Hello,

We study how young sea turtles cross loose ground. We need a laboratory crawler that moves as they do: on its belly, pushed along by two front flippers. We will build two a year in our own workshop and mend them between experiments, so worn or bent parts must come off with hand tools.

It runs indoors on dry poppy seeds, in a bed 600 mm wide, and may be no wider than 550 mm at any point of its stroke. It should weigh less than 1 kg and rest on its belly with no more than 0.7 kPa.

Each flipper needs a flat face of at least 25 cm² that reaches at least 25 mm below the belly. It must lift from level to at least 40 degrees, and sweep back from straight out through at least 80 degrees within half a second. The seeds push the middle of the face forward with up to 4 N while it carries up to 4 N of the body's weight. Under that load it should rise no more than 5 mm.

Our main question is what happens when a planted flipper stays put while the limb turns over it. The flipper must be free to turn at least 80 degrees against the limb and come back by itself in the air. For comparison runs we must be able to hold it rigid, within a minute and without tools.

Our cameras need two lit points on the midline, at least 120 mm apart and 140 mm above the belly, and two of our white 10 mm balls on its back, at least 30 mm apart.

Power and commands come by tether: 6 V at up to 20 A, 9 V at 0.2 A, and RS-232 on a nine-pin D plug. Main fuse and stop switch are on our bench. We also pull and lift the robot by the tether, so it must take 8 N aft, sideways or up without loading the plugs. A jammed flipper must not overheat wires or electronics.

# The design

## What the seeds ask of each joint

Sizes are taken from the belly's underside, with x forward from the sweep axes. The load case is 4 N forward and 4 N up at the middle of each blade.

- **Lift.** The blade's middle lies 93 mm outboard of the sweep axis, and the sweep axis is 39 mm outboard of the lift axis. The load point is also 37.5 mm forward of the sweep axis and 43.5 mm below the lift axis. The worst sweep angle, about 41 degrees, gives 4 N × (39 + √(81² + 93²)) mm = 0.65 N m.
- **Sweep.** 4 N × 93 mm = 0.37 N m.

A standard 40 x 20 x 37 mm digital servo stalls at 2.4 N m on 6 V and turns at 350 degrees/s unloaded. I rate it at a third of stall, 0.8 N m, which covers both axes, so all four joints share one servo. Under load the sweep runs at about 350 × (1 − 0.37/2.4) = 296 degrees/s, or 0.27 s for 80 degrees plus the run-up.

## Two driven axes, then a free one

| Choice | Taken | Alternative | Why it loses |
|---|---|---|---|
| Order of axes | lift, then sweep | sweep, then lift | The wrist would tilt away from the sweep axis whenever the limb leaves level, and twist a planted blade |
| Place of the sweep servo | on the lift bracket | in the body, with rods | Rods couple lift to sweep and add play. The 70 g servo, 39 mm out, costs the lift only 0.03 N m |
| Wrist | free hinge with a light return | third servo | 70 g at 122 mm adds 0.08 N m of lift, and its gears resist the ground |
| Wrist | same | rubber flexure | Its resistance grows over the 80 degrees that should be free |

## Carrying each output at both ends

A limb on the horn alone would hang on the servo's own bearings. In the lift joint, with the limb straight out, the two seed forces make 4 N × √(132² + 83²) mm = 0.62 N m across the axis. A U-bracket therefore spans the servo, with the horn on one leg and a 3 x 8 x 4 flanged ball bearing in the other. Its legs are 49 mm apart inside, so each end takes about 13 N.

The servo sits in a folded cradle. Clamp bars with 4.2 mm spigots fill its 4.3 mm lug holes and keep the output in line with the idler. The idler's inner ring stands on a steel standoff, which keeps the turning outer ring 1 mm clear of the cradle. The 8 mm outer ring slides by hand into a seat of 8.02 mm, as a pressed one would not come out with hand tools. Its flange and the clamped inner ring keep it in.

Spacers of 14 mm put the lift axis 28.5 mm up. The sweep joint's lowest screw heads are 28.3 mm below that axis, so they clear the seeds by only 0.2 mm with the limb level, which the belly's sinking or the folds' tolerance can use up.

## A blade that can stay planted

A 110 mm length of 17 x 6 mm C-profile carries the wrist. Its slot takes the nut for the wrist's two screws. A 4 mm tube turns in a 17 mm high acrylic block, and collars above and below set the blade's depth.

The blade is 70 x 40 x 3 mm cedar. Its middle is 10 mm outboard of the wrist, so the seeds open the joint with 4 N × 10 mm = 0.04 N m. A rubber cord pulls with up to 1.6 N on a 6.5 mm crank, at most 0.01 N m, and brings the blade back onto a stop finger. A tab on the stop arm ends the travel at 90 degrees.

To lock the wrist, a crocodile clip parked on the blade is moved over blade and finger. It has to hold about 0.04 N m / 30 mm = 1.3 N.

The tube, 4 mm with a 1 mm wall, bends most at the block: 4 N × 49.5 mm / 5.9 mm³ = 34 MPa. Just below, the flat for the lower collar's screw leaves about 5.2 mm³, which gives 4 N × 47 mm / 5.2 mm³ = 36 MPa against a yield of 193 MPa. A stalled sweep servo can put 2.4 N m / 93 mm = 26 N on a held blade, and the shaft yields at about 21 N. The free robot weighs 8 N and slides first, and the shaft is quick to change, but for a held robot this stays open: before release, the shaft must be made stronger or the sweep servo's torque limited.

## Sliding, and being pulled by the tether

The belly's flat is 172 x 80 mm, which gives 8 N / 13,760 mm² = 0.58 kPa. The nose curls up and every screw head below is sunk.

A stainless anchor arches over the serial socket and is screwed to the belly. Two cable ties hold the serial cable, the logic cable and both power wires to its post ahead of their plugs. The rear lamp's thin pair leaves the tether above the ties and is held only by the tape. With 8 N aft at the upper tie, the post's root sees 8 N × 33.5 mm / 4.7 mm³ = 57 MPa, and the arch's two legs 8 N × 55 mm / 6 mm³ = 73 MPa at their heels, against a yield of 215 MPa. Sideways and upward pulls give a foot less: 12 N × 11.5 mm / 3 mm³ = 46 MPa and 4 N × 17 mm / 3 mm³ = 23 MPa.

The 76 x 58 mm controller has four servo channels, each with a resettable fuse that holds 1.6 A and trips surely from 2.8 A. The lift's worst push draws 4.2 A × 0.65/2.4 = 1.1 A, while a lasting jam draws over 3 A. Four stalled servos draw 16.8 A, within the bench's 20 A. Power, servo, lamp and logic plugs are keyed and differ from one another. The sweep leads cross the lift axis between two ties, so they bend there and are not stretched. The front lamp's pair crosses the left lift servo and shares the sweep lead's tie on its cradle, as glue would have to be scraped off to change the servo.

## Lights over the midline

The front mast stands on the midline. The serial plug occupies the tail's middle, so the rear mast stands 25 mm to the left and leans 14 degrees to bring its globe back over the midline.

Each mast is pressed into an aluminium foot of 15 x 8 x 3.5 mm, reamed to 4.98 mm so that it grips the 5 mm rod. One screw from below holds the mast, and a second, 7 mm away, holds the foot. On one screw the rear mast could turn, and 10 degrees would carry its globe about 4 mm off the midline. Glue would stop that, but would not come off with hand tools.

## Pieces for two robots a year

Nothing here justifies tooling. Ten kinds of piece are cut from flat sheet, and five of them are then bent.

| Piece | Material | Process |
|---|---|---|
| Belly plate | aluminium 5052-H32, 2 mm | laser, roll, fold, drill |
| Cradles, U-brackets | aluminium 5052-H32, 2 mm | laser, fold, drill, black anodise; idler seats reamed last, as the anodise would narrow them |
| Stop fingers, blade strips | aluminium 5052-H32, 2 mm | laser |
| Rails | aluminium 6063-T6 | saw, drill |
| Slot nuts | stainless steel 304 | saw, tap |
| Wrist blocks | acrylic | mill, ream |
| Stop arms | acrylic, 3 mm | laser |
| Blades | cedar, 3 mm | laser, grain lengthwise |
| Wrist shafts | aluminium 5052-H32 tube | cut, flatten, pierce, mill flats |
| Collars; lug clamps, mast feet | aluminium 6061-T6 | turn; mill |
| Masts | aluminium 6061-T6 rod | face and tap; the rear one is bent |
| Globes | PA12 | powder printing |
| Cover | ABS, 1.5 mm | laser, hot bend |
| Tether anchor | stainless steel 304, 2 mm | laser, fold, tap, blacken |
| Controller board | FR4 | etched, soldered |

Servos, horns, bearings, connectors, clips, cord and fasteners are bought.

## Building and mending

Each leg is built on the bench from the blade inward, then screwed to the belly from below. Board, anchor, plugs and ties follow, then the front mast, the cover and the rear mast. To change a shaft, take off the cord and the upper collar, draw the blade set out downward and undo its screws.

The idler bearings go in from outside once their bracket is on, and come out the same way when screw and shim are off. Each mast comes off with its foot by two screws from below; the rear foot slides back from under the board's corner. Globes and balls are glued, and come off with their mast or the cover. Cable ties are cut and replaced.

## Check against the brief

| Target | Verdict |
|---|---|
| Width up to 550 mm | met: under 490 mm over the parked clips, at the worst sweep and wrist angles |
| Under 1 kg | met by estimate, about 0.8 kg; to be weighed |
| Belly up to 0.7 kPa | met on average, 0.58 kPa at the estimated weight; the centre of mass, which may load one end more, is to be worked out |
| Face 25 cm², 25 mm deep | depth met, 30 mm; the outline is 28 cm², but the back strip leaves 23.7 cm² flat, so the blade must grow unless the laboratory counts the outline |
| Lift 40, sweep 80, wrist 80 degrees | met: 48, 90 and 90 |
| Sweep within 0.5 s | met by calculation, 0.27 s plus run-up |
| Rise up to 5 mm under load | to be tested: the frame gives an estimated 1.4 mm, but the servo's own give is unknown |
| Blade returns in the air | to be tested |
| Rigid within a minute, no tools | one clip to move on each flipper; grip and time to be tested |
| Lit points 120 mm apart, 140 mm up | met: 140 mm apart, the lower at 161 mm |
| Balls 30 mm apart | met, 36 mm |
| Supplies and serial plug | met: power plugs for 30 A, 9 V connectors for 3 A, and a DE-9 for RS-232 |
| 8 N on the tether | anchor met, 73 MPa against 215 MPa; the ties' grip on the cables, and the tape's on the rear lamp's pair, to be tested |
| Jam does not overheat wiring | fuses sized for it; to be tested |
| Mending with hand tools | met: blades, shafts, servos, idler bearings and masts come off by their screws; globes and balls are glued, and come off with their mast or the cover |

These points stay open; where no remedy is named, the laboratory has yet to say whether they suit its work:

- A flipper caught while the body is held bends its shaft, until that is changed as above.
- A stalled lift servo brings the cradles close to yield, and with the limbs fully back it may bend one of them locally. They need thicker sheet, or the lift a torque limit.
- The blade's outer corner is bare wood and the first place to break; a longer cross strip with a second upright there would back it.
- Below level, the sweep joint's screw heads touch the seeds; taller spacers would raise them.
- The return cord opposes up to about a quarter of the seeds' turning moment at the wrist.
- The wrist has no sensor, so its angle comes from the cameras.
- The servos have no brakes, so the limbs can sink when power is cut.
- The cover is open at both ends, and thrown seeds can get in; it needs end walls.

design.py (build123d, millimetres) builds the pieces and their assembly, and ends with product, the parts list, where each made piece names the folder of its shop programs. Its other words: bodies: what moves as one, the first standing still; joins: how the copies of a body hold; joints: a tree, each at 0 in the pose drawn; holds_by: the pair that keeps a setting, or hand, or load; stops: copies that meet at the end of a range; springs: their two ends; cables: drawn only; order: each copy with the way it comes from, and how far; show: about six seconds of the product at work; digs: goes into the ground; in_place: wound, tied or threaded where it sits; yearly: how many are made in a year; spec: the ratings, loads, sizes and flows of such a product; drives: what moves each axis; tools: tool points with their payload. Part 1 of 3:

FILE: design.py
"""A sea turtle crawler with two servo-driven flippers on passive wrists."""
from functools import cache
from math import asin, atan2, cos, degrees, hypot, pi, radians, sin, tan

from build123d import *


RIGHT, LEFT = -1, 1
SIDES = (RIGHT, LEFT)
BASE = (Align.CENTER, Align.CENTER, Align.MIN)
TOP = (Align.CENTER, Align.CENTER, Align.MAX)

# Pose and travel: lift is up from level, sweep is back from straight out.
LIFT, LIFT_RANGE = 9, (-2, 48)
SWEEP, SWEEP_RANGE = 46, (0, 90)
WRIST_RANGE = 90

# Belly plate. x = 0 lies under the sweep axes; z = 0 is its underside. All sizes are taken in this frame, and STANCE sets the robot on the floor.
BELLY_T, BELLY_FLAT, BELLY_W, TAIL_X = 2, 80, 88, -137
LIP_H, LIP_X, EDGE_R = 12.5, (-128, 8), 2
NOSE_X, NOSE_R, NOSE_ANGLE, NOSE_TIP = 35, 18, 65, 4
TAIL_LUG_W, TAIL_LUG_R = 11, 4  # under the rear mast
SINK_D = 5.6  # ISO 10642 M2.5
M2_CLEAR, M25_CLEAR, M3_CLEAR, WASHER_T, EDGE_BREAK = 2.2, 2.7, 3.2, 0.5, 0.3
CLINCH_HOLE, STUD_D = 4.2, 2.5  # self-clinching M3 standoff and M2.5 stud

# Standard-size servo. z runs along its output toward the idler, x along its case.
SERVO_L, SERVO_W, SERVO_H, SERVO_MID = 40, 20, 37, -10
LUG_L, LUG_T, LUG_Z, LUG_PITCH = 54, 2.5, -8.5, (48, 10)
LUG_HOLE, SEAM_Z, LEAD_Z, LEAD_D = 4.3, (-5, 13), 15, 1.5
SPLINE_D, SPLINE_ROOT, SPLINE_TEETH, SPLINE_END = 5.9, 5.4, 24, -23.2
JOURNAL_D, JOURNAL_Z, BOSS_D, BOSS_H = 6, -13, 13, 1
HORN_D, HORN_T, HORN_PCD, HORN_PILOT = 24, 4.5, 16.6, 1.6
SERVO_VOLTS, STALL_AMPS, CHANNEL_FUSE, MAIN_FUSE = 6, 4.2, 1.6, 20

# U-bracket and servo cradle, shared by all four driven joints.
SHEET_T, SHEET_R = 2, 2
BRACKET_W, BRACKET_HALF, BRACKET_REACH, HORN_HOLE = 25, 26.5, 26.5, 2.4
CRADLE_BACK, FLANGE_L, FLANGE_Y = 12.5, 40, 11
EAR_Z, EAR_HOLE_Z, TAB_GAP = 14, (10, 0), 40.8
TONGUE_L, TONGUE_Z, RELIEF_Z = 36.8, -12, -4
CLAMP_W, CLAMP_L, CLAMP_T, SPIGOT_D, SPIGOT_H = 6, 17, 4, 4.2, 2
RIB_SLOT_W, RIB_SLOT_D = 2, 2.4
LEAD_TIE_W, LEAD_TIE_T, LEG_TIE_Y, LEG_TIE_RISE, CRADLE_TIE_L, CRADLE_TIE_OFF = 1.8, 0.8, 16, 7, 9.2, 3
STUD_X, STUD_Z = (3, 13), 6
IDLER_D, IDLER_W, IDLER_FLANGE, IDLER_FLANGE_T = 8, 4, 9.5, 0.9  # F693ZZ
IDLER_SEAT, RING_D, SHIELD_D, SHIELD_SUNK = 8.02, 4.3, 6.8, 0.2  # the outer ring slides in; its flange and the clamped inner ring keep it there
IDLER_POST, SHIM_D, SHIM_T = 3, 5, 0.5  # the inner ring is clamped between a steel standoff's end and a shim, clear of the cradle
IDLER_TOP = BRACKET_HALF + IDLER_FLANGE_T
CRADLE_TOP = IDLER_TOP - IDLER_W - IDLER_POST + SHEET_T
SPACER_H, SPACER_AF = 14, 5
LIFT_Y = 37.5
LIFT_X = SERVO_MID + sum(STUD_X) / 2
LIFT_Z = BELLY_T + SPACER_H + CRADLE_BACK
SHOULDER = BRACKET_REACH + CRADLE_BACK

# Limb, from the sweep axis: x forward, y outward, z up from the lift axis.
RAIL_L, RAIL_H, RAIL_D, RAIL_WALL, RAIL_Z = 110, 17, 6, 1.5, 14.5
RAIL_MOUTH, RAIL_LIP, RAIL_SCREW_Y = 10, 1.2, 5
RAIL_FACE = BRACKET_REACH + RAIL_D
WRIST_Y = 83
BLOCK_W, BLOCK_D, BLOCK_PITCH, BLOCK_BORE = 20, 10.5, 13, 4.1
BLOCK_SCREW_Y = (WRIST_Y - BLOCK_PITCH / 2, WRIST_Y + BLOCK_PITCH / 2)
RAIL_HOLE_Y = (-RAIL_SCREW_Y, RAIL_SCREW_Y, *BLOCK_SCREW_Y)
SLOT_NUT_H, SLOT_NUT_T = 13, 3
STOP_T, STOP_TIP, STOP_HEEL, STOP_DROP, STOP_NECK = 3, 37, 20, 7, 12
FINGER_W, FINGER_L, FINGER_T, FINGER_LEAN, FINGER_Y, FINGER_TOP = 12, 51, 2, 5, 109, 24
FINGER_NOTCH, END_STOP_W, STOP_ROOT = 3, 9, 13
STOP_FACE = RAIL_FACE + FINGER_T
BLADE_L, BLADE_H, BLADE_T, BLADE_INNER, BLADE_DEPTH = 70, 40, 3, 25, 30
BLADE_Z = BLADE_H / 2 - BLADE_DEPTH - LIFT_Z
STRIP_L, STRIP_W, STRIP_T, STRIP_PITCH, STRIP_RISE = 53, 6, 2, 25, 9
WING_HOLES, SHAFT_HOLES = [(-STRIP_PITCH / 2, 0), (STRIP_PITCH / 2, 0)], [(0, 0), (0, STRIP_RISE)]
STRIP_HOLES = WING_HOLES + SHAFT_HOLES
TOE_HOLE, TOE_WASHER_T = (0, -16), 0.3  # under the seeds a screw ties the blade's edge to the cross strip's upright
BACK_BAR_L = 16
SHAFT_D, SHAFT_WALL, SHAFT_L, SHAFT_FLAT, SHAFT_TAIL = 4, 1, 95, 26, 13
WRIST_X = STOP_FACE + BLADE_T + STRIP_T + SHAFT_D / 2
COLLAR_D, COLLAR_H, COLLAR_BORE, THRUST_T, END_PLAY = 10, 5, 4.1, 0.8, 0.3
COLLAR_Z = RAIL_Z + RAIL_H / 2 + THRUST_T + COLLAR_H / 2
LOWER_COLLAR_Z, SHAFT_Z = 2 * RAIL_Z - COLLAR_Z - END_PLAY, BLADE_Z - SHAFT_TAIL
SEAT_W, SEAT_DEPTH = 2.1, 0.3  # a shouldered flat for each collar's screw; shallow, as the lower one lies where the shaft bends most
SEAT_R = SHAFT_D / 2 - SEAT_DEPTH
SET_SCREW_L, BAND_SCREW_L, COLLAR_HEAD_D, COLLAR_HEAD_H, COLLAR_HEAD_R = 4, 6, 3.8, 2, 0.2  # ISO 4762 M2
BAND_D, BAND_HOLE, BAND_AT, BAND_ARM = 1.4, 2.2, (34.3, 5.7), 6.5
BAND_FREE, BAND_TURN = 17, 30  # the collar's screw is turned outward, so that the band never passes dead centre
BAND_RUN, BAND_RISE = BAND_AT[0] - BAND_ARM * sin(radians(BAND_TURN)), COLLAR_Z - RAIL_Z - BAND_AT[1]
CLIP_Y, CLIP_BITE, CLIP_LEAN, BARREL_D = 122, {RIGHT: 5, LEFT: 15}, {RIGHT: 18, LEFT: 45}, 4.6
SLEEVE_D, SLEEVE_L, SLEEVE_Z = 7.6, 15, 46
BINDER_W, BINDER_Y = 19, 63
DAB_Y, DAB_D, DAB_H = (20, 34), 9.4, 4
PATCH_Y, PATCH_L, PATCH_W, PATCH_T, RAIL_SLEEVE_Y, RAIL_SLEEVE_W, RAIL_SLEEVE_T = 44, 9, 9, 0.2, 10, 2.6, 1.4

# Cover, markers and masts.
COVER_X, COVER_T, COVER_TOP, SKIRT_Z = (-129, -31.5), 1.5, 34, 4
CROWN_R, CROWN_ANGLE, COVER_CORNER = 200, 10, 6
COVER_SCREW_X, COVER_SCREW_Z = (-118, -46), 8.5
BALL_D, BALL_X = 10, (-62, -98)
MAST_D, MAST_L, MAST_X = 5, 160, 29
# The rear mast stands beside the serial plug, passes the cover's rear edge, and leans so that its globe is over the midline.
REAR_LEAN, REAR_RUN = 14, 144
REAR_FOOT, REAR_STEM, REAR_BEND_R = (-136, 25), 14, 20
MAST_TAP, MAST_DRILL = 6, 8
GLOBE_D, GLOBE_Z, SOCKET_D, LAMP_D, LAMP_SEAT = 17, 163, 5.2, 3, 8.2
MAST_FOOT_PITCH, MAST_FOOT_W, MAST_FOOT_H, MAST_FOOT_BORE = 7, 8, 3.5, 4.98  # the rear foot reaches under the board's corner
SPLICE_D, SPLICE_L, SPLICE_Z = 5.5, 22, (126, 76)

# Servo controller and its plugs.
BOARD_L, BOARD_W, BOARD_T, BOARD_PITCH, BOARD_X, BOARD_Z = 76, 58, 1.6, (69, 51), -95, 6
BOARD_TOP, BOARD_R = BOARD_Z + BOARD_T, 2
PITCH, HEADER_H, PIN_D, PIN_H, PLUG_H = 2.54, 2.5, 0.64, 6, 14
SHROUD_H, SHROUD_WALL, LATCH_W, LATCH_Y, LATCH_T, LATCH_Z, BARB = 13.5, 1.25, 2.5, 2.1, 0.8, 9, 0.5  # polarised 2.54 mm connectors
FIT_PITCH, FIT_L, FIT_W, FIT_H, FIT_EARS, FIT_MATED = 3, 9.7, 3.9, 9.9, 12.6, 17.6  # Micro-Fit 3.0, three poles
FIT_NOSE, FIT_NOSE_L, FIT_RAMP, FIT_CATCH_Z = 2.5, 6.3, 1.4, 6.5
HEADER_AT = [(x, side * 21) for side in SIDES for x in (8.5, 22.5)]
LAMP_HEADER_AT, LOGIC_HEADER_AT, LOGIC_POLES = (32.5, -14), (32.5, 15.1), 4
POWER_W, POWER_H, POWER_L, POWER_PITCH, POWER_PADS, POWER_HOLE = 15.5, 8.2, 18.2, 7.2, 16.4, 2.7  # XT60
POWER_NOSE, POWER_GRIP, POWER_PIN, POWER_CUP = 7.7, 8, 3.5, 3
SOCKET_X, SERIAL_Z, JACK_PITCH, JACK_L, JACK_THREAD = BOARD_X - BOARD_L / 2, 6.3, 25, 6.4, 2.85  # DE-9, 4-40 UNC
SOCKET_LOCK = 4.94  # DE-9 board locks
HOOD_W, HOOD_H, HOOD_WIDE, HOOD_L, RELIEF_L = 33, 16, 23, 38, 11
HOOD_X, HOOD_Z = SOCKET_X - JACK_L, BOARD_TOP + SERIAL_Z
CONNECTOR_L, CONNECTOR_T, CONNECTOR_H, CONNECTOR_X = 14, 5.5, 14, -151

# Taped tether: x and z along its middle.
TETHER = [(-143, HOOD_Z + HOOD_H / 2), (-143, 42), (-149, 66), (-155, 86), (-159, 110), (-165, 128), (-179, 138), (-200, 146), (-219, 154), (-237, 165),
          (-262, 177), (-295, 185), (-322, 192), (-350, 201)]
# The edge of each lap of tape: how far along it lies, the bundle's diameter there, and its slant fore and aft and to the side.
TAPE_LAPS = [(0, 22, 0, 0), (8, 24, -6, 10), (19, 27, 4, -6), (29, 24, 18, 10), (39, 22, -4, 20), (49, 22, 14, 4), (58, 19, -14, 14), (65, 17, -24, -4),
             (72, 14.5, 2, 12), (82, 15, 24, 20), (92, 16, 8, -12), (102, 18.5, -20, 6), (107, 19, -22, -14), (112, 20, -6, 4), (117, 17.5, 8, 16), (124, 18.5, -6, -8),
             (131, 15.5, 14, 14), (137, 14.5, -8, -6), (143, 13, 12, 12), (157, 13, -14, 22), (165, 13.5, 16, -8), (173, 15, -6, 18), (179, 15, 14, 2),
             (187, 13, -16, 20), (195, 14, 12, -10), (208, 13.5, -8, 22), (221, 14.5, 20, 6), (233, 14.5, -12, 18), (252, 13, 16, -12), (264, 13.5, -6, 20),
             (276, 15, 18, 4), (294, 14, -14, 16), (308, 13.5, 0, 0)]
TAPE_T, TAPE_STEP, STRAP_X, STRAP_W = 0.4, 0.7, -149, 12
TAPE_WALL, TAPE_FLOOR, TAPE_BORE = 2, 1, 9.2
TAPE_ARCS, TAPE_FOLDS, FOLD_DEPTH, FOLD_TWIST, FOLD_WANDER = 5, (3, 4), 0.045, 130, 14
CABLE_STEP = 9
BRANCH_AT, BRANCH_RISE, BRANCH_D, BRANCH_L = (-143, 0, 68), 37, 5, 14
LAMP_CONNECTOR_W, LAMP_CONNECTOR_T, LAMP_CONNECTOR_L, LAMP_CONNECTOR_SEAT = 4, 3, 9, 10
BRANCH_WAY = Vector(cos(radians(BRANCH_RISE)), 0, sin(radians(BRANCH_RISE)))
SERIAL_D, LOGIC_D, POWER_WIRE_D, POWER_WIRE_Y, POWER_WIRE_Z = 5, 2, 2.5, 5, 27.5
WRAP_MOUTHS = [((-151, 8.5, 33), (-0.6, 0.8, -0.2), 13), *[((-133, s * POWER_WIRE_Y, POWER_WIRE_Z), (1, 0, 0), 5.5) for s in SIDES]]

# Tether anchor: an arch over the serial socket's nose, with its feet under the board and its post inside the tape
ANCHOR_X, ANCHOR_T, ANCHOR_R, ANCHOR_CORNER = -138.5, 2, 2, 0.4
ARCH_W, ARCH_TOP, ARCH_BAR, ARCH_LEG, ARCH_FILLET = 41, 24.5, 5, 4.5, 1.5
HEEL_X, HEEL_Z = ANCHOR_X + ANCHOR_T + ANCHOR_R, BELLY_T + ANCHOR_T + ANCHOR_R
PAD_L, PAD_W, ANCHOR_SCREW_X, ANCHOR_SCREW_Y = 10, 7, -126, 19
ANCHOR_HOLES = [(ANCHOR_SCREW_X, s * ANCHOR_SCREW_Y) for s in SIDES]
POST_W, POST_KNEE, POST_LEAN, POST_L, NECK_W, NECK_L = 7, 40, 14, 22, 5, 3.4
# The post's leaning top: z runs up its rear face, and the cables lie behind it, packed by two ties that bite into their jackets
POST = Pos(ANCHOR_X - ANCHOR_R, 0, POST_KNEE) * Rot(0, -POST_LEAN, 0) * Pos(ANCHOR_R, 0, 0)
TETHER_TIE_Z, TETHER_TIE_W, TETHER_TIE_T, TIE_HEAD, TIE_BITE = (12, 18), 2.5, 1, 4.5, 0.1
SERIAL_TIED, LOGIC_TIED, POWER_TIED = (-4.8, 0), (-2.8, -2.9), {s: (-POWER_WIRE_D / 2, s * POWER_WIRE_D / 2) for s in SIDES}


# ---------------------------------------------------------------- made pieces

@cache
def make_belly_plate():
    with BuildPart() as plate:
        with BuildSketch(Plane.YZ.offset(LIP_X[0])):
            RectangleRounded(BELLY_W, 4 * LIP_H, 2 * BELLY_T, align=(Align.CENTER, Align.MIN))
            with Locations((0, BELLY_T)):
                RectangleRounded(BELLY_W - 2 * BELLY_T, 4 * LIP_H, BELLY_T, align=(Align.CENTER, Align.MIN), mode=Mode.SUBTRACT)
            Rectangle(BELLY_W, LIP_H, align=(Align.CENTER, Align.MIN), mode=Mode.INTERSECT)
        extrude(amount=LIP_X[1] - LIP_X[0])
        fillet(plate.edges().filter_by(Axis.Y).group_by(Axis.Z)[-1], EDGE_R)
        with BuildSketch(Plane.YZ.offset(NOSE_X)) as floor:
            Rectangle(BELLY_FLAT, BELLY_T, align=(Align.CENTER, Align.MIN))
        extrude(amount=TAIL_X - NOSE_X)
        fillet(plate.edges().filter_by(Axis.Z).group_by(Axis.X)[0], EDGE_R)
        with BuildSketch():
            with Locations((REAR_FOOT[0], REAR_FOOT[1] + MAST_FOOT_PITCH / 2)):
                RectangleRounded(TAIL_LUG_W, TAIL_LUG_W + MAST_FOOT_PITCH, TAIL_LUG_R)
        extrude(amount=BELLY_T)
        roll_axis = Axis((NOSE_X, 0, NOSE_R), (0, -1, 0))
        revolve(floor.sketch, roll_axis, NOSE_ANGLE)
        slope = radians(NOSE_ANGLE)
        with BuildSketch(Plane((NOSE_X + NOSE_R * sin(slope), 0, NOSE_R * (1 - cos(slope))), (cos(slope), 0, sin(slope)), (-sin(slope), 0, cos(slope)))) as tip:
            Rectangle(NOSE_TIP, BELLY_FLAT, align=(Align.MIN, Align.CENTER))
            fillet(tip.vertices().group_by(Axis.X)[-1], EDGE_R)
        extrude(amount=BELLY_T)
        with Locations(*[facing((x, y, 0), (0, 0, -1)) for x, y in SUNK_HOLES + ANCHOR_HOLES]):
            CounterSinkHole(M25_CLEAR / 2, SINK_D / 2, BELLY_T + 1, 90)
        with Locations(*BOARD_POSTS):
            Hole(CLINCH_HOLE / 2)
        with BuildSketch(Plane.XZ):
            with Locations(*[(x, COVER_SCREW_Z) for x in COVER_SCREW_X]):
                Circle(2 / 2)  # M2
        extrude(amount=BELLY_W, both=True, mode=Mode.SUBTRACT)
    return plate.part


def make_servo_cradle():
    with BuildPart() as cradle:
        with BuildSketch(Plane.YZ):
            with Locations((-CRADLE_BACK, (CRADLE_TOP + LUG_Z) / 2)):
                RectangleRounded(2 * SERVO_W, CRADLE_TOP - LUG_Z, SHEET_R + SHEET_T, align=(Align.MIN, Align.CENTER))
            offset(amount=-SHEET_T, mode=Mode.SUBTRACT)
        extrude(amount=LUG_L / 2, both=True)
        with BuildSketch(Plane.XY.offset(EAR_Z), mode=Mode.PRIVATE) as flange:
            with Locations((0, FLANGE_Y)):
                Rectangle(FLANGE_L, FLANGE_Y + CRADLE_BACK, align=(Align.CENTER, Align.MAX))
            fillet(flange.vertices().group_by(Axis.Y)[-1], 1)
        with BuildSketch(Plane.XY.offset(EAR_Z), mode=Mode.PRIVATE) as ears:
            with Locations((0, SERVO_W / 2)):
                Rectangle(LUG_L, SERVO_W / 2 + CRADLE_BACK, align=(Align.CENTER, Align.MAX))
            fillet(ears.vertices().group_by(Axis.Y)[-1], 1)
        outline = extrude(flange.sketch, CRADLE_TOP - EAR_Z, mode=Mode.PRIVATE) + extrude(ears.sketch, LUG_Z - EAR_Z, mode=Mode.PRIVATE)
        add(outline, mode=Mode.INTERSECT)
        relief = (TAB_GAP - TONGUE_L) / 2
        with BuildSketch(Plane.XZ):
            with Locations((0, RELIEF_Z)):
                Rectangle(TAB_GAP, SERVO_W, align=(Align.CENTER, Align.MAX))
                with GridLocations(TONGUE_L + relief, 0, 2, 1):
                    Circle(relief / 2)
        extrude(amount=SERVO_W, both=True, mode=Mode.SUBTRACT)
        with BuildSketch(Plane.XZ.offset(CRADLE_BACK)) as tongue:
            with Locations((0, RELIEF_Z)):
                Rectangle(TONGUE_L, RELIEF_Z - TONGUE_Z, align=(Align.CENTER, Align.MAX))
            fillet(tongue.vertices().group_by(Axis.Y)[0], 1)
        extrude(amount=-SHEET_T)
        with BuildSketch(Plane.XZ.offset(CRADLE_BACK)):
            with Locations(*STUD_HOLES):
                Circle(STUD_D / 2)
            with Locations(*EAR_HOLES):
                Circle(M25_CLEAR / 2)
        extrude(amount=-SHEET_T, mode=Mode.SUBTRACT)
        with Locations((0, 0, CRADLE_TOP)), GridLocations(2 * -SERVO_MID, 0, 2, 1):
            Hole(CLINCH_HOLE / 2, SHEET_T)
        with Locations((0, 0, LUG_Z + SHEET_T)), GridLocations(*LUG_PITCH, 2, 2):
            Hole(M3_CLEAR / 2, SHEET_T)  # in one jig with the idler's hole
    return cradle.part


def make_lug_clamp():
    """The nut of one servo lug. Its spigots fill the lug's holes and hold the output within 0.15 of the idler's axis"""
    with BuildPart() as clamp:
        Box(CLAMP_W, CLAMP_L, CLAMP_T, align=TOP)
        with GridLocations(0, LUG_PITCH[1], 1, 2):
            Cylinder(SPIGOT_D / 2, SPIGOT_H, align=BASE)
        chamfer(clamp.edges().group_by(Axis.Z)[-1], EDGE_BREAK)
        Box(CLAMP_W, RIB_SLOT_W, RIB_SLOT_D, align=TOP, mode=Mode.SUBTRACT)
        with GridLocations(0, LUG_PITCH[1], 1, 2):
            Hole(3 / 2)  # M3
    return clamp.part


def make_u_bracket():
    with BuildPart() as bracket:
        with BuildSketch(Plane.XZ):
            RectangleRounded(2 * BRACKET_REACH, 2 * BRACKET_HALF, SHEET_R + SHEET_T)
            offset(amount=-SHEET_T, mode=Mode.SUBTRACT)
        extrude(amount=BRACKET_W / 2, both=True)
        with BuildSketch():
            Circle(BRACKET_W / 2)
            Rectangle(BRACKET_REACH, BRACKET_W, align=(Align.MIN, Align.CENTER))
        extrude(amount=BRACKET_HALF, both=True, mode=Mode.INTERSECT)
        with BuildSketch():
            Circle(IDLER_SEAT / 2)  # reamed, so that the idler slides in by hand
            with PolarLocations(HORN_PCD / 2, 4):
                Circle(HORN_HOLE / 2)
        extrude(amount=BRACKET_HALF, both=True, mode=Mode.SUBTRACT)
        with Locations((0, 0, BRACKET_HALF)):
            CounterSinkHole(IDLER_SEAT / 2, IDLER_SEAT / 2 + EDGE_BREAK, SHEET_T, 90)
        with BuildSketch(Plane.YZ.offset(BRACKET_REACH)):
            Circle(IDLER_D / 2)
            with Locations(*WEB_STUD_HOLES):
                Circle(M25_CLEAR / 2)
            with Locations(*WEB_RAIL_HOLES):
                Circle(M3_CLEAR / 2)
        extrude(amount=-SHEET_T, mode=Mode.SUBTRACT)
    return bracket.part


def rail_outline():
    """The 17 mm C-profile, as depth and height."""
    high, inner, mouth, lip = RAIL_H / 2, RAIL_H / 2 - RAIL_WALL, RAIL_MOUTH / 2, RAIL_D - RAIL_LIP
    half = [(0, high), (RAIL_D, high), (RAIL_D, mouth), (lip, mouth), (lip, inner), (RAIL_WALL, inner)]
    return [(x, -z) for x, z in half] + half[::-1]


def make_rail():
    with BuildPart() as rail:
        with BuildSketch(Plane.XZ.offset(BRACKET_W / 2)):
            Polygon(*rail_outline(), align=None)
        extrude(amount=-RAIL_L)
        with Locations(Plane.YZ), Locations(*[(y, 0) for y in RAIL_HOLE_Y]):
            Hole(M3_CLEAR / 2)
    return rail.part


def make_slot_nut():
    with BuildPart() as nut:
        Box(BLOCK_W, SLOT_NUT_H, SLOT_NUT_T, align=BASE)
        with GridLocations(BLOCK_PITCH, 0, 2, 1):
            Hole(3 / 2)  # M3
    return nut.part


def make_wrist_block():
    with BuildPart() as block:
        with Locations((STOP_FACE + STOP_T - WRIST_X, 0)):
            Box(BLOCK_D, BLOCK_W, RAIL_H, align=(Align.MIN, Align.CENTER, Align.CENTER))
        with Locations(Plane.XY.offset(RAIL_H / 2), Plane.YX.offset(RAIL_H / 2)):
            CounterSinkHole(BLOCK_BORE / 2, BLOCK_BORE / 2 + EDGE_BREAK, RAIL_H, 90)
        with Locations(Plane.YZ), GridLocations(BLOCK_PITCH, 0, 2, 1):
            Hole(M3_CLEAR / 2)
    return block.part


def make_stop_arm():
    """Carries the band; the lower collar's screw meets the tab under the block when the wrist is fully open"""
    high, low, side = RAIL_H / 2, -RAIL_H / 2 - STOP_DROP, BLOCK_W / 2
    with BuildPart() as arm:
        with BuildSketch() as shape:
            Polygon((-STOP_ROOT, low), (END_STOP_W - STOP_ROOT, low), (END_STOP_W - STOP_ROOT, -high), (side, -high), (side, low), (STOP_HEEL, low),
                    (STOP_HEEL, high - STOP_NECK), (STOP_TIP, high - STOP_NECK), (STOP_TIP, high), (-STOP_ROOT, high), align=None)
            fillet(shape.vertices(), 1)
        extrude(amount=STOP_T)
        with GridLocations(BLOCK_PITCH, 0, 2, 1):
            Hole(M3_CLEAR / 2)
        with Locations(BAND_AT):
            Hole(BAND_HOLE / 2)
    return arm.part


def make_stop_finger():
    """The blade's stop. Its leg lies behind the stop arm, and the block's screws clamp it to the rail"""
    reach, rail_end = FINGER_Y - WRIST_Y, RAIL_L - BRACKET_W / 2 - WRIST_Y
    with BuildPart() as finger:
        with BuildSketch() as shape:
            with Locations((-BLOCK_W / 2, -RAIL_H / 2)):
                Rectangle(BLOCK_W / 2 + rail_end, RAIL_H, align=(Align.MIN, Align.MIN))
                Rectangle(BLOCK_W / 2 + reach, RAIL_H - FINGER_NOTCH, align=(Align.MIN, Align.MIN))
            with Locations((reach, FINGER_TOP - RAIL_Z)):
                Rectangle(FINGER_W, FINGER_L, rotation=FINGER_LEAN, align=(Align.CENTER, Align.MAX))
            fillet(shape.vertices(), 1)
        extrude(amount=FINGER_T)
        with GridLocations(BLOCK_PITCH, 0, 2, 1):
            Hole(M3_CLEAR / 2)
    return finger.part


def make_blade():
    with BuildPart() as blade:
        with BuildSketch():
            with Locations((BLADE_L / 2 - BLADE_INNER, 0)):
                RectangleRounded(BLADE_L, BLADE_H, 1)
        extrude(amount=BLADE_T)
        with Locations(*STRIP_HOLES, TOE_HOLE):
            Hole(M2_CLEAR / 2)
    return blade.part


def make_cross_strip():
    """Its upright lies under the shaft's flat end, and backs the wood across its grain down to the blade's lower edge."""
    with BuildPart() as strip:
        with BuildSketch() as shape:
            Rectangle(STRIP_L, STRIP_W)
            with Locations((0, -BLADE_H / 2)):
                Rectangle(STRIP_W, BLADE_H / 2 + STRIP_RISE + STRIP_W / 2, align=(Align.CENTER, Align.MIN))
            fillet(shape.vertices(), 0.5)
        extrude(amount=STRIP_T)
        with Locations(*STRIP_HOLES, TOE_HOLE):
            Hole(M2_CLEAR / 2)
    return strip.part


def make_back_strip():
    """The long and the short bar under the nuts, cut as one piece"""
    with BuildPart() as strip:
        with BuildSketch() as shape:
            Rectangle(STRIP_L, STRIP_W)
            Rectangle(STRIP_W, STRIP_RISE, align=(Align.CENTER, Align.MIN))
            with Locations((0, STRIP_RISE)):
                Rectangle(BACK_BAR_L, STRIP_W)
            fillet(shape.vertices(), 0.5)
        extrude(amount=STRIP_T)
        with Locations(*STRIP_HOLES):
            Hole(M2_CLEAR / 2)
    return strip.part


def dog_turn():
    """How far outward the lower collar's screw points, so that its head meets the stop arm's tab at the end of the wrist's range."""
    along, aside = SEAT_R + SET_SCREW_L + COLLAR_HEAD_H - COLLAR_HEAD_R, COLLAR_HEAD_D / 2 - COLLAR_HEAD_R
    past = asin((WRIST_X - STOP_FACE - STOP_T - COLLAR_HEAD_R) / hypot(along, aside)) - atan2(aside, along)
    return WRIST_RANGE - 90 - degrees(past)


def collar_seats(s):
    """Height along the shaft and heading of the lower and the upper flat."""
    return [(LOWER_COLLAR_Z - SHAFT_Z, s * dog_turn()), (COLLAR_Z - SHAFT_Z, s * BAND_TURN)]


def make_wrist_shaft():
    """The right one: a tube, its lower end pressed flat to the side that lies on the cross strip. Two milled flats set the collars' heights and headings."""
    flat_t, flat_w = 2 * SHAFT_WALL, pi * (SHAFT_D - SHAFT_WALL) / 2 + SHAFT_WALL
    round_z = SHAFT_FLAT + 1.2 * SHAFT_D
    with BuildPart() as shaft:
        with BuildSketch() as flat:
            with Locations(((flat_t - SHAFT_D) / 2, 0)):
                SlotOverall(flat_w, flat_t, rotation=90)
        extrude(amount=SHAFT_FLAT)
        with BuildSketch(Plane.XY.offset(SHAFT_FLAT)):
            add(flat.sketch)
        with BuildSketch(Plane.XY.offset(round_z)):
            Circle(SHAFT_D / 2)
        loft()
        with BuildSketch(Plane.XY.offset(round_z)):
            Circle(SHAFT_D / 2)
        extrude(amount=SHAFT_L - round_z)
        chamfer(shaft.edges().sort_by(Axis.Z)[-1], 0.2)
        with Locations((0, 0, round_z)):
            Cylinder(SHAFT_D / 2 - SHAFT_WALL, SHAFT_L, align=BASE, mode=Mode.SUBTRACT)
            Cone(0.1, SHAFT_D / 2 - SHAFT_WALL, 0.6 * SHAFT_D, align=TOP, mode=Mode.SUBTRACT)
        with Locations(Plane.YZ), Locations((0, SHAFT_TAIL), (0, SHAFT_TAIL + STRIP_RISE)):
            Hole(M2_CLEAR / 2)
        with Locations(*[Pos(0, 0, z) * Rot(0, 0, turn) for z, turn in collar_seats(RIGHT)]), Locations((SEAT_R, 0)):
            Box(SHAFT_D, SHAFT_D, SEAT_W, align=(Align.MIN, Align.CENTER, Align.CENTER), mode=Mode.SUBTRACT)
    return shaft.part


def make_left_wrist_shaft():
    with BuildPart() as shaft:
        add(make_wrist_shaft())
        mirror(about=Plane.XZ, mode=Mode.REPLACE)
    return shaft.part


def make_collar():
    with BuildPart() as collar:
        Cylinder(COLLAR_D / 2, COLLAR_H)
        Hole(COLLAR_BORE / 2)
        chamfer(collar.edges().filter_by(GeomType.CIRCLE), EDGE_BREAK)
        with BuildSketch(Plane.YZ):
            Circle(2 / 2)  # M2
        extrude(amount=COLLAR_D, mode=Mode.SUBTRACT)
    return collar.part


def cover_section():
    """Length of the flat between crown and corner, and the height of the corner's centre."""
    slope = radians(CROWN_ANGLE)
    flat = (BELLY_W / 2 + COVER_T - COVER_CORNER * (1 - sin(slope)) - CROWN_R * sin(slope)) / cos(slope)
    return flat, COVER_TOP - CROWN_R * (1 - cos(slope)) - flat * sin(slope) - COVER_CORNER * cos(slope)


def make_cover():
    flat, corner_z = cover_section()
    slope = radians(CROWN_ANGLE)
    with BuildPart() as cover:
        with BuildSketch(Plane.YZ.offset(COVER_X[0])):
            for depth, mode in ((0, Mode.ADD), (COVER_T, Mode.SUBTRACT)):
                y, z = (CROWN_R - depth) * sin(slope), COVER_TOP - CROWN_R + (CROWN_R - depth) * cos(slope)
                side = BELLY_W / 2 + COVER_T - depth
                with BuildLine():
                    ThreePointArc((-y, z), (0, COVER_TOP - depth), (y, z))
                    for s in SIDES:
                        straight = Line((s * y, z), (s * (y + flat * cos(slope)), z - flat * sin(slope)))
                        TangentArc(straight @ 1, (s * side, corner_z), tangent=straight % 1)
                    Polyline((-side, corner_z), (-side, SKIRT_Z), (side, SKIRT_Z), (side, corner_z))
                make_face(mode=mode)
        extrude(amount=COVER_X[1] - COVER_X[0])
        with Locations(Plane.XZ), Locations(*[(x, COVER_SCREW_Z) for x in COVER_SCREW_X]):
            Hole(M25_CLEAR / 2)
    return cover.part


def mast_thread():
    """The M2.5 hole in a mast's foot"""
    with BuildPart(mode=Mode.PRIVATE) as hole:
        Cylinder(2.5 / 2, MAST_TAP, align=BASE)
        Cylinder(2.05 / 2, MAST_DRILL, align=BASE)
        with Locations((0, 0, MAST_DRILL)):
            Cone(2.05 / 2, 0, 0.6, align=BASE)
    return hole.part


def make_mast():
    with BuildPart() as mast:
        Cylinder(MAST_D / 2, MAST_L, align=BASE)
        chamfer(mast.edges().filter_by(GeomType.CIRCLE), EDGE_BREAK)
        add(mast_thread(), mode=Mode.SUBTRACT)
    return mast.part


def rear_mast_line():
    """Foot, knee and top of the rear mast, which leans toward its own x."""
    lean = radians(REAR_LEAN)
    lead = REAR_BEND_R * tan(lean / 2)
    knee = Vector(0, 0, REAR_STEM + lead)
    return Vector(), knee, knee + Vector(sin(lean), 0, cos(lean)) * (lead + REAR_RUN)


def make_rear_mast():
    with BuildPart() as mast:
        with BuildLine() as middle:
            FilletPolyline(*rear_mast_line(), radius=REAR_BEND_R)
        with BuildSketch():
            Circle(MAST_D / 2)
        sweep(path=middle.wire())
        chamfer(mast.faces().filter_by(GeomType.PLANE).edges(), EDGE_BREAK)
        add(mast_thread(), mode=Mode.SUBTRACT)
    return mast.part


def make_mast_foot():
    """Pressed on a mast's lower end. Its own screw, beside the mast's, keeps the mast from turning"""
    with BuildPart() as foot:
        with BuildSketch():
            with Locations((MAST_FOOT_PITCH / 2, 0)):
                SlotOverall(MAST_FOOT_PITCH + MAST_FOOT_W, MAST_FOOT_W)
        extrude(amount=MAST_FOOT_H)
        Hole(MAST_FOOT_BORE / 2)  # reamed for a press
        with Locations((MAST_FOOT_PITCH, 0)):
            Hole(2.5 / 2)  # M2.5
    return foot.part


def make_globe():
    with BuildPart() as globe:
        Sphere(GLOBE_D / 2)
        with Locations((0, 0, BELLY_T + MAST_L - GLOBE_Z)):
            Cylinder(SOCKET_D / 2, GLOBE_D, align=TOP, mode=Mode.SUBTRACT)
        with Locations(facing((-LAMP_SEAT, 0, 0), (1, 0, 0))):
            Cylinder(LAMP_D / 2 + 0.1, 4.7, align=BASE, mode=Mode.SUBTRACT)
            Cylinder(LAMP_D, 1, align=TOP, mode=Mode.SUBTRACT)
    return globe.part


def anchor_foot():
    """The left foot from its heel forward, with the pad for its screw."""
    with BuildSketch(Plane.XY, mode=Mode.PRIVATE) as foot:
        with Locations((HEEL_X, ARCH_W / 2)):
            Rectangle(ANCHOR_SCREW_X - HEEL_X, ARCH_LEG, align=(Align.MIN, Align.MAX))
        with Locations((ANCHOR_SCREW_X, ANCHOR_SCREW_Y)):
            SlotOverall(PAD_L, PAD_W)
    return foot.sketch


def anchor_arch():
    """From the heels to the post's knee, as width and height."""
    with BuildSketch(Plane.XY, mode=Mode.PRIVATE) as arch:
        with Locations((0, HEEL_Z)):
            Rectangle(ARCH_W, ARCH_TOP - HEEL_Z, align=(Align.CENTER, Align.MIN))
            fillet(arch.vertices().group_by(Axis.Y)[-1], ARCH_BAR)
            Rectangle(POST_W, POST_KNEE - HEEL_Z, align=(Align.CENTER, Align.MIN))
            RectangleRounded(ARCH_W - 2 * ARCH_LEG, 2 * (ARCH_TOP - ARCH_BAR - HEEL_Z), ARCH_FILLET, mode=Mode.SUBTRACT)
        fillet(arch.vertices().group_by(Axis.Y)[-2].filter_by_position(Axis.X, -POST_W, POST_W), ARCH_FILLET)
    return arch.sketch


def anchor_top():
    """The post above its knee, with a neck for each tie, so that a pull cannot strip them off."""
    with BuildSketch(Plane.XY, mode=Mode.PRIVATE) as top:
        Rectangle(POST_W, POST_L, align=(Align.CENTER, Align.MIN))
        with Locations(*[(s * POST_W / 2, z) for s in SIDES for z in TETHER_TIE_Z]):
            Rectangle(POST_W - NECK_W, NECK_L, mode=Mode.SUBTRACT)
        fillet(top.vertices().sort_by(Axis.Y)[2:], ANCHOR_CORNER)
    return top.sketch


@cache
def make_tether_anchor():
    """The tether's strain relief: it takes the cables' pull to the belly plate ahead of their plugs"""
    with BuildPart() as anchor:
        with BuildSketch(Plane.YZ.offset(ANCHOR_X)):
            add(anchor_arch())
        extrude(amount=ANCHOR_T)
        ends = anchor.faces().filter_by(Axis.Z).group_by(Axis.Z)
        revolve(ends[0], Axis((HEEL_X, 0, HEEL_Z), (0, -1, 0)), 90)
        revolve(ends[-1], Axis((ANCHOR_X - ANCHOR_R, 0, POST_KNEE), (0, -1, 0)), POST_LEAN)
        with BuildSketch(Plane.XY.offset(BELLY_T)):
            add(anchor_foot())
            mirror(about=Plane.XZ)
        extrude(amount=ANCHOR_T, dir=UP)
        with BuildSketch(Plane(POST * Plane.YZ.location)):
            add(anchor_top())
        extrude(amount=ANCHOR_T)
        with Locations(*ANCHOR_HOLES):
            Hole(2.5 / 2)  # M2.5
    return anchor.part


def make_controller_board():
    with BuildPart() as board:
        with BuildSketch():
            RectangleRounded(BOARD_L, BOARD_W, BOARD_R)
        extrude(amount=BOARD_T)
        with GridLocations(*BOARD_PITCH, 2, 2):
            Hole(M3_CLEAR / 2)
        with Locations((SOCKET_LOCK - BOARD_L / 2, 0)), GridLocations(0, JACK_PITCH, 1, 2):
            Hole(M3_CLEAR / 2)
        with Locations((BOARD_L / 2 - POWER_PADS, 0)), GridLocations(0, POWER_PITCH, 1, 2):
            Hole(POWER_HOLE / 2)
    return board.part


# ---------------------------------------------------------------- bought units

def spline():
    """The servo's 24-tooth output spline."""
    step = 180 / SPLINE_TEETH
    with BuildSketch(Plane.XY, mode=Mode.PRIVATE) as teeth:
        Polygon(*[Vector((SPLINE_ROOT if k % 2 else SPLINE_D) / 2, 0).rotate(Axis.Z, k * step) for k in range(2 * SPLINE_TEETH)], align=None)
    return teeth.sketch


def make_servo_case():
    top = -SERVO_H / 2
    with BuildPart() as case:
        with BuildSketch():
            with Locations((SERVO_MID, 0)):
                RectangleRounded(SERVO_L, SERVO_W, 1.5)
        extrude(amount=SERVO_H / 2, both=True)
        chamfer(case.faces().filter_by(Axis.Z).edges(), 0.6)
        with BuildSketch(Plane.XZ):
            far = SERVO_MID - SERVO_L / 2
            Polygon((far, top), (far + 4, top), (far, top + 3), align=None)
        extrude(amount=SERVO_W, both=True, mode=Mode.SUBTRACT)
        with BuildSketch(*[Plane.XY.offset(z) for z in SEAM_Z]):
            with Locations((SERVO_MID, 0)):
                Rectangle(LUG_L, LUG_L)
                RectangleRounded(SERVO_L - 0.4, SERVO_W - 0.4, 1.3, mode=Mode.SUBTRACT)
        extrude(amount=0.3, mode=Mode.SUBTRACT)
        with BuildSketch(Plane.XY.offset(LUG_Z)):
            with Locations((SERVO_MID, 0)):
                RectangleRounded(LUG_L, SERVO_W - 2, 1.5)
                with GridLocations(*LUG_PITCH, 2, 2):
                    Circle(LUG_HOLE / 2, mode=Mode.SUBTRACT)
        extrude(amount=-LUG_T)
        with BuildSketch(Plane.XZ):
            with Locations((SERVO_MID, LUG_Z - LUG_T)):
                Polygon((-LUG_L / 2, 0), (-SERVO_L / 2, -2.5), (SERVO_L / 2, -2.5), (LUG_L / 2, 0), align=None)
        extrude(amount=0.7, both=True)
        with Locations((0, 0, top)):
            Cylinder(BOSS_D / 2, BOSS_H, align=TOP)
        with Locations((0, 0, JOURNAL_Z)):
            Cylinder(JOURNAL_D / 2 + 0.03, SERVO_H, align=TOP, mode=Mode.SUBTRACT)
        with Locations((SERVO_MID + SERVO_L / 2, 0, LEAD_Z)):
            Box(2, 5, 3)
        with Locations((SERVO_MID, 0, SERVO_H / 2)), GridLocations(SERVO_L - 6, SERVO_W - 6, 2, 2):
            Cylinder(1.9, 0.6, align=TOP, mode=Mode.SUBTRACT)
            Box(2.2, 0.5, 2.4, mode=Mode.SUBTRACT)
            Box(0.5, 2.2, 2.4, mode=Mode.SUBTRACT)
    return case.part


def make_servo_output():
    shoulder = -BRACKET_HALF + SHEET_T + HORN_T
    with BuildPart() as output:
        with Locations((0, 0, JOURNAL_Z)):
            Cylinder(JOURNAL_D / 2, JOURNAL_Z - shoulder, align=TOP)
        extrude(Plane.XY.offset(shoulder) * spline(), SPLINE_END - shoulder)
        with Locations((0, 0, SPLINE_END)):
            Cylinder(3 / 2, 6, align=BASE, mode=Mode.SUBTRACT)  # M3
    return output.part


def make_servo_horn():
    face = -BRACKET_HALF + SHEET_T
    with BuildPart() as horn:
        with Locations((0, 0, face)):
            Cylinder(HORN_D / 2, HORN_T, align=BASE)
        fillet(horn.edges().filter_by(GeomType.CIRCLE), 0.6)
        extrude(Plane.XY.offset(SPLINE_END) * spline(), HORN_T, mode=Mode.SUBTRACT)
        Hole(M3_CLEAR / 2, 2 * BRACKET_HALF)
        with PolarLocations(HORN_PCD / 2, 4):
            Hole(HORN_PILOT / 2, 2 * BRACKET_HALF)
    return horn.part


def make_idler_outer_ring():
    """With its balls and its two shields, which lie below the rings' faces."""
    with BuildPart() as ring:
        Cylinder(IDLER_FLANGE / 2, IDLER_FLANGE_T, align=BASE)
        Cylinder(IDLER_D / 2, IDLER_W - IDLER_FLANGE_T, align=TOP)
        chamfer(ring.edges().sort_by(Axis.Z)[0], 0.3)
        with Locations((0, 0, IDLER_FLANGE_T), (0, 0, IDLER_FLANGE_T - IDLER_W)):
            Cylinder(SHIELD_D / 2, 2 * SHIELD_SUNK, mode=Mode.SUBTRACT)
        Hole(RING_D / 2 + 0.03)
    return ring.part


def make_idler_inner_ring():
    with BuildPart() as ring:
        with Locations((0, 0, IDLER_FLANGE_T)):
            Cylinder(RING_D / 2, IDLER_W, align=TOP)
        Hole(3 / 2 + 0.01)
    return ring.part


def make_crocodile_clip():
    """Jaws down, open by the blade's thickness."""
    bite = BLADE_T / 2 - 0.02
    with BuildPart() as clip:
        with BuildSketch(Plane.XZ):
            teeth = [(bite + (0.7 if k % 2 else 0), 2 + 1.5 * k) for k in range(9)]
            jaw = [(0, 25), (2, 20), *teeth[::-1], (bite, 0), (2.3, 0), (4, 22), (4, 31)]
            Polygon(*jaw, (6.5, 42), (5.6, 42.3), (2.5, 33), (0, 33), align=None)
            Polygon(*[(-x, z) for x, z in [*jaw, (BARREL_D / 2, 43), (0, 43)]][::-1], align=None)
        extrude(amount=4, both=True)
        with BuildSketch(Plane.YZ):
            Polygon((-1.1, 0), (1.1, 0), (3.2, 26), (3.2, 36), (2, 43), (-2, 43), (-3.2, 36), (-3.2, 26), align=None)
        extrude(amount=8, both=True, mode=Mode.INTERSECT)
        with Locations((0, 0, 29)):
            Cylinder(1, 7.4, rotation=(90, 0, 0))
        with Locations((0, 0, 41)):
            Cylinder(BARREL_D / 2, 17, align=BASE)
        with Locations((0, 0, SLEEVE_Z)):
            Cylinder(BARREL_D / 2 - 0.4, SLEEVE_L, align=BASE, mode=Mode.SUBTRACT)
    return clip.part


def make_clip_sleeve():
    with BuildPart() as sleeve:
        Cylinder(SLEEVE_D / 2, SLEEVE_L, align=BASE)
        fillet(sleeve.edges().filter_by(GeomType.CIRCLE), 0.7)
        Hole(BARREL_D / 2 - 0.01)
    return sleeve.part


def make_binder_clip():
    """Spine on z = 0, jaws down over the rail, wire handles up."""
    gap, steel, jaw = RAIL_D / 2 - 0.02, 0.3, 7.5
    with BuildPart() as clip:
        with BuildSketch(Plane.XZ):
            with Locations((0, steel)):
                Rectangle(2 * (gap + steel), jaw + steel, align=(Align.CENTER, Align.MAX))
            Rectangle(2 * gap, jaw, align=(Align.CENTER, Align.MAX), mode=Mode.SUBTRACT)
            with Locations((0, -jaw)), GridLocations(2 * (gap + 0.9), 0, 2, 1):
                Circle(0.85)
        extrude(amount=BINDER_W / 2, both=True)
        for way, splay in ((1, 20), (-1, 8)):
            with BuildLine(Plane((way * (gap + 0.9), 0, -jaw), (0, 1, 0), (cos(radians(splay)), 0, -way * sin(radians(splay))))) as handle:
                FilletPolyline((-4, 0), (-1.6, 15), (-5.8, 20), (-3, 25), (3, 25), (5.8, 20), (1.6, 15), (4, 0), radius=2.5)
            with BuildSketch(Plane(handle.wire() @ 0, z_dir=handle.wire() % 0)):
                Circle(0.4)
            sweep(path=handle.wire())
    return clip.part


def make_return_band():
    """Elastic cord: a knot behind the stop arm, and an eye round the collar's screw."""
    turn = radians(BAND_TURN)
    span, eye_x = hypot(BAND_RUN, BAND_RISE), WRIST_X + BAND_ARM * cos(turn) - STOP_FACE
    eye_r, bend_x = 1 + BAND_D / 2, STOP_T + BAND_D / 2 + 0.1
    with BuildPart() as band:
        with Locations((-1.1, 0)):
            Sphere(1.6)
        with Locations((bend_x, 0)):
            Sphere(BAND_D / 2 + 0.05)
        for a, b in (((-1.1, 0, 0), (bend_x, 0, 0)), ((bend_x, 0, 0), (eye_x - eye_r * sin(turn), span - eye_r * cos(turn), 0))):
            run = Vector(b) - Vector(a)
            with Locations(facing(a, run)):
                Cylinder(BAND_D / 2 - 0.05, run.length, align=BASE)
        with Locations(facing((eye_x, span, 0), (cos(turn), -sin(turn), 0))):
            Torus(eye_r, BAND_D / 2)
    return band.part

def make_glue_dab(d, height):
    with BuildPart() as dab:
        with BuildSketch(Plane.XZ):
            with BuildLine():
                Polyline((0, height), (0, 0), (d / 2, 0))
                EllipticalCenterArc((0, 0), d / 2, height, start_angle=0, arc_size=90)
            make_face()
        revolve(axis=Axis.Z)
        Box(d + 1, RAIL_SLEEVE_W, RAIL_SLEEVE_T, align=BASE, mode=Mode.SUBTRACT)
    return dab.part


def make_rail_patch():
    with BuildPart() as patch:
        Box(PATCH_L, PATCH_W, PATCH_T, align=(Align.MIN, Align.CENTER, Align.MIN))
    return patch.part


def make_rail_sleeve():
    with BuildPart() as sleeve:
        with BuildSketch(Plane.YZ):
            with Locations((0, RAIL_SLEEVE_T / 2)):
                SlotOverall(RAIL_SLEEVE_W, RAIL_SLEEVE_T)
        extrude(amount=PATCH_Y - RAIL_SLEEVE_Y)
    return sleeve.part


def make_marker_ball():
    with BuildPart() as ball:
        with Locations((0, 0, BALL_D / 2 + 0.5)):
            Sphere(BALL_D / 2)
        Cylinder(0.4 * BALL_D, 1.5, align=BASE)
        Cylinder(0.2 * BALL_D, 2, align=BASE)
    return ball.part


def make_lamp():
    """A 3 mm diode that points along +x, its legs bent down."""
    with BuildPart() as lamp:
        with Locations(Plane.YZ):
            Cylinder(LAMP_D / 2, 4.3, align=BASE)
            fillet(lamp.edges().sort_by(Axis.X)[-1], 1.4)
            Cylinder(1.9, 1, align=TOP)
        with GridLocations(0, 2, 1, 2):
            with Locations((-1, 0)):
                Box(1.5, 0.5, 0.5, align=(Align.MAX, Align.CENTER, Align.CENTER))
            with Locations((-2.25, 0)):
                Box(0.5, 0.5, 5, align=TOP)
    return lamp.part


def make_splice_sleeve():
    with BuildPart() as sleeve:
        Cylinder(SPLICE_D / 2, SPLICE_L, align=BASE)
        chamfer(sleeve.edges().filter_by(GeomType.CIRCLE), 0.8)
        Hole(1.5)
        with Locations((SPLICE_D / 2 + MAST_D / 2 - 0.6, 0)):
            Hole(MAST_D / 2, 2 * SPLICE_L)
    return sleeve.part


def make_header(poles):
    """A shrouded header, its pins along x. The keyway on +y takes the plug's latch, so that the plug fits one way only."""
    with BuildPart() as header:
        Box(poles * PITCH + 2 * SHROUD_WALL, PITCH + 2 * SHROUD_WALL, SHROUD_H, align=BASE)
        Box(LATCH_W + 2 * SHROUD_WALL, LATCH_Y + LATCH_T + 1.1, SHROUD_H, align=(Align.CENTER, Align.MIN, Align.MIN))
        with Locations((0, 0, HEADER_H)):
            Box(poles * PITCH + 0.2, PITCH + 0.2, SHROUD_H, align=BASE, mode=Mode.SUBTRACT)
            Box(LATCH_W + 0.2, LATCH_Y + LATCH_T + 0.1, SHROUD_H, align=(Align.CENTER, Align.MIN, Align.MIN), mode=Mode.SUBTRACT)
            with GridLocations(PITCH, 0, poles, 1):
                Cylinder(PIN_D / 2, PIN_H, align=BASE)
        with Locations((0, LATCH_Y, HEADER_H + LATCH_Z + 0.05)):
            Box(LATCH_W + 0.2, 3, 2.5, align=(Align.CENTER, Align.MIN, Align.MAX), mode=Mode.SUBTRACT)
    return header.part


def make_lead_plug(poles):
    """A crimp housing; its latch springs into the header's window."""
    back = LATCH_Y + LATCH_T
    with BuildPart() as plug:
        Box(poles * PITCH, PITCH, PLUG_H, align=BASE)
        with GridLocations(PITCH, 0, poles, 1):
            Cylinder(PIN_D / 2 - 0.01, PIN_H + 0.5, align=BASE, mode=Mode.SUBTRACT)
        with BuildSketch(Plane.YZ):
            Polygon((PITCH / 2, 0), (back, 0), (back, LATCH_Z - 2), (back + BARB, LATCH_Z), (back, LATCH_Z), (back, PLUG_H), (LATCH_Y, PLUG_H), (LATCH_Y, 2), (PITCH / 2, 2), align=None)
        extrude(amount=LATCH_W / 2, both=True)
    return plug.part


def fit_noses(grow):
    """The Micro-Fit's three contact sleeves. The outer two have corners cut off, so that the plug fits one way only."""
    with BuildSketch(Plane.XY, mode=Mode.PRIVATE) as noses:
        with GridLocations(2 * FIT_PITCH, 0, 2, 1):
            Rectangle(FIT_NOSE + 2 * grow, FIT_NOSE + 2 * grow)
        chamfer(noses.vertices().group_by(Axis.Y)[0], 0.6)
        Rectangle(FIT_NOSE + 2 * grow, FIT_NOSE + 2 * grow)
    return noses.sketch


def make_servo_header():
    """Upright, its pins along x, with the latch's ramp on +y."""
    wall, floor = FIT_W / 2, FIT_H - FIT_NOSE_L - 0.1
    with BuildPart() as header:
        Box(FIT_L, FIT_W, FIT_H, align=BASE)
        Box(FIT_EARS, FIT_W, HEADER_H, align=BASE)
        extrude(Plane.XY.offset(floor) * fit_noses(0.05), FIT_H, dir=UP, mode=Mode.SUBTRACT)
        with Locations((0, 0, floor)), GridLocations(FIT_PITCH, 0, 3, 1):
            Cylinder(PIN_D / 2, PIN_H - 1, align=BASE)
        with BuildSketch(Plane.YZ):
            Polygon((wall, FIT_CATCH_Z), (wall + FIT_RAMP, FIT_CATCH_Z), (wall + FIT_RAMP, FIT_CATCH_Z + 0.5), (wall, FIT_H), align=None)
        extrude(amount=FIT_RAMP / 2, both=True)
    return header.part


def make_servo_plug():
    """Crimped to the servo's lead, and drawn on its header's origin; its latch hooks under the ramp."""
    wall, tip, catch, root = FIT_W / 2, FIT_H - FIT_NOSE_L, FIT_CATCH_Z - 0.05, FIT_MATED - 2
    arm = wall + FIT_RAMP + 0.1
    with BuildPart() as plug:
        with Locations((0, 0, FIT_H)):
            Box(FIT_L, FIT_W, FIT_MATED - FIT_H, align=BASE)
        extrude(Plane.XY.offset(tip) * fit_noses(0), FIT_NOSE_L, dir=UP)
        with Locations((0, 0, tip)), GridLocations(FIT_PITCH, 0, 3, 1):
            Cylinder(PIN_D / 2 - 0.01, PIN_H, align=BASE, mode=Mode.SUBTRACT)
        with BuildSketch(Plane.YZ):
            Polygon((wall, root), (arm, root), (arm, catch), (arm - BARB - 0.1, catch), (arm, catch - 2), (arm + LATCH_T, catch - 2), (arm + LATCH_T, FIT_MATED), (wall, FIT_MATED), align=None)
        extrude(amount=LATCH_W / 2, both=True)
    return plug.part


def power_key(grow):
    """The XT60's mating outline: two corners are cut off beside the minus pole, so that it fits one way only."""
    with BuildSketch(Plane.XY, mode=Mode.PRIVATE) as key:
        with Locations((0, POWER_H / 2)):
            Rectangle(POWER_W - 2 + 2 * grow, POWER_H - 2 + 2 * grow)
        chamfer(key.vertices().group_by(Axis.X)[-1], 1.8)
    return key.sketch


def make_power_socket():
    """XT60PW, its mouth on x = 0."""
    with BuildPart() as socket:
        Box(POWER_L, POWER_W, POWER_H, align=(Align.MAX, Align.CENTER, Align.MIN))
        chamfer(socket.edges().filter_by(Axis.Z).group_by(Axis.X)[0], 4)
        extrude(Plane.YZ * power_key(0.05), POWER_NOSE, dir=BACK, mode=Mode.SUBTRACT)
        with GridLocations(0, POWER_PITCH, 1, 2), Locations(facing((-POWER_NOSE, 0, POWER_H / 2), FORWARD)):
            Cylinder(POWER_PIN / 2, POWER_NOSE - 1, align=BASE)
    return socket.part


def make_power_plug():
    """XT60, with a solder cup for each wire."""
    with BuildPart() as plug:
        Box(POWER_GRIP, POWER_W, POWER_H, align=(Align.MIN, Align.CENTER, Align.MIN))
        extrude(Plane.YZ * power_key(0), POWER_NOSE - 0.2, dir=BACK)
        with GridLocations(0, POWER_PITCH, 1, 2):
            with Locations(facing((0, 0, POWER_H / 2), BACK)):
                Cylinder(POWER_PIN / 2 - 0.01, POWER_NOSE, align=BASE, mode=Mode.SUBTRACT)
            with Locations(facing((POWER_GRIP, 0, POWER_H / 2), FORWARD)):
                Cylinder(2.2, POWER_CUP, align=BASE)
    return plug.part


def d_shell(grow):
    """The DE-9 shell's outline."""
    with BuildSketch(Plane.XY, mode=Mode.PRIVATE) as shell:
        Trapezoid(17 + 2 * grow, 7.9 + 2 * grow, 80, rotation=180)
        fillet(shell.vertices(), 2.5 + grow)
    return shell.sketch


def make_serial_socket():
    """DE-9 socket, its mating axis along -x."""
    with BuildPart() as socket:
        with Locations((-0.5, 0, -SERIAL_Z)):
            Box(10, 30.8, 12.5, align=(Align.MIN, Align.CENTER, Align.MIN))
        extrude(Plane.YZ * d_shell(0), -JACK_L, dir=(1, 0, 0))
        with BuildSketch(Plane.YZ):
            with GridLocations(JACK_PITCH, 0, 2, 1):
                RegularPolygon(2.4, 6, major_radius=False)
                Circle(JACK_THREAD / 2, mode=Mode.SUBTRACT)
        extrude(amount=-JACK_L)
    return socket.part


def make_serial_plug():
    """Moulded DE-9 plug, its face on x = 0."""
    with BuildPart() as plug:
        with BuildSketch() as hood:
            half = [(0, HOOD_W / 2), (-HOOD_WIDE, HOOD_W / 2), (-HOOD_WIDE, 8.8), (-HOOD_L, 7.5)]
            Polygon(*half, *[(x, -y) for x, y in half[::-1]], align=None)
            fillet(hood.vertices().group_by(Axis.X)[0], 3)
        extrude(amount=HOOD_H / 2, both=True)
        chamfer(plug.faces().filter_by(Axis.Z).edges(), 1)
        extrude(Plane.YZ * (d_shell(0.5) - d_shell(0.05)), JACK_L - 1, dir=(1, 0, 0))
        with Locations(facing((-HOOD_L, 0, 0), (-1, 0, 0))):
            Cone(4.6, 3.3, RELIEF_L, align=BASE)
            for k in range(4):
                with Locations((0, 0, 1 + 2.6 * k)):
                    Cylinder(5.3 - 0.35 * k, 1.4, align=BASE)
        with Locations(Plane.YZ), GridLocations(JACK_PITCH, 0, 2, 1):
            Hole(M3_CLEAR / 2, HOOD_WIDE)
    return plug.part


def make_thumb_screw():
    with BuildPart() as screw:
        with BuildSketch():
            RegularPolygon(3.2, 12)
        extrude(amount=20)
        chamfer(screw.faces().sort_by(Axis.Z)[-1].edges(), 0.4)
        Cylinder(JACK_THREAD / 2, HOOD_WIDE + 4, align=TOP)
    return screw.part


def make_logic_connector():
    with BuildPart() as connector:
        Box(CONNECTOR_L, CONNECTOR_T, CONNECTOR_H)
        chamfer(connector.edges(), 0.4)
        with Locations((0, -CONNECTOR_T / 2)):
            Box(CONNECTOR_L - 4, 1.2, CONNECTOR_H - 5)
        with Locations((0, 0, CONNECTOR_H / 2)):
            Box(CONNECTOR_L, 0.6, 1.2, mode=Mode.SUBTRACT)
    return connector.part


def make_lamp_connector():
    """Both halves, mated, along z; the first is taped into the tether's branch."""
    with BuildPart() as connector:
        with BuildSketch():
            RectangleRounded(LAMP_CONNECTOR_W, LAMP_CONNECTOR_T, 1)
        extrude(amount=LAMP_CONNECTOR_L)
        with BuildSketch(Plane.XY.offset(LAMP_CONNECTOR_L / 2 + 0.5)):
            Circle(BRANCH_D / 2)
            Rectangle(LAMP_CONNECTOR_W - 1, LAMP_CONNECTOR_T - 1, mode=Mode.SUBTRACT)
        extrude(amount=0.4, mode=Mode.SUBTRACT)
    return connector.part


def make_lead_tie(span, lead_x):
    """A cable tie drawn round that span of sheet, which lies under y = 0, and a servo lead on it."""
    with BuildPart() as tie:
        with BuildSketch():
            held = Polygon((-span / 2, -SHEET_T), (span / 2, -SHEET_T), (span / 2, 0), (lead_x + LEAD_D / 2, LEAD_D), (lead_x - LEAD_D / 2, LEAD_D), (-span / 2, 0), align=None)
            offset(amount=LEAD_TIE_T)
            with Locations((1.5 - span / 2, 0.8)):
                Rectangle(3, 2.5, align=(Align.CENTER, Align.MIN))
            add(held, mode=Mode.SUBTRACT)
        extrude(amount=LEAD_TIE_W / 2, both=True)
    return tie.part
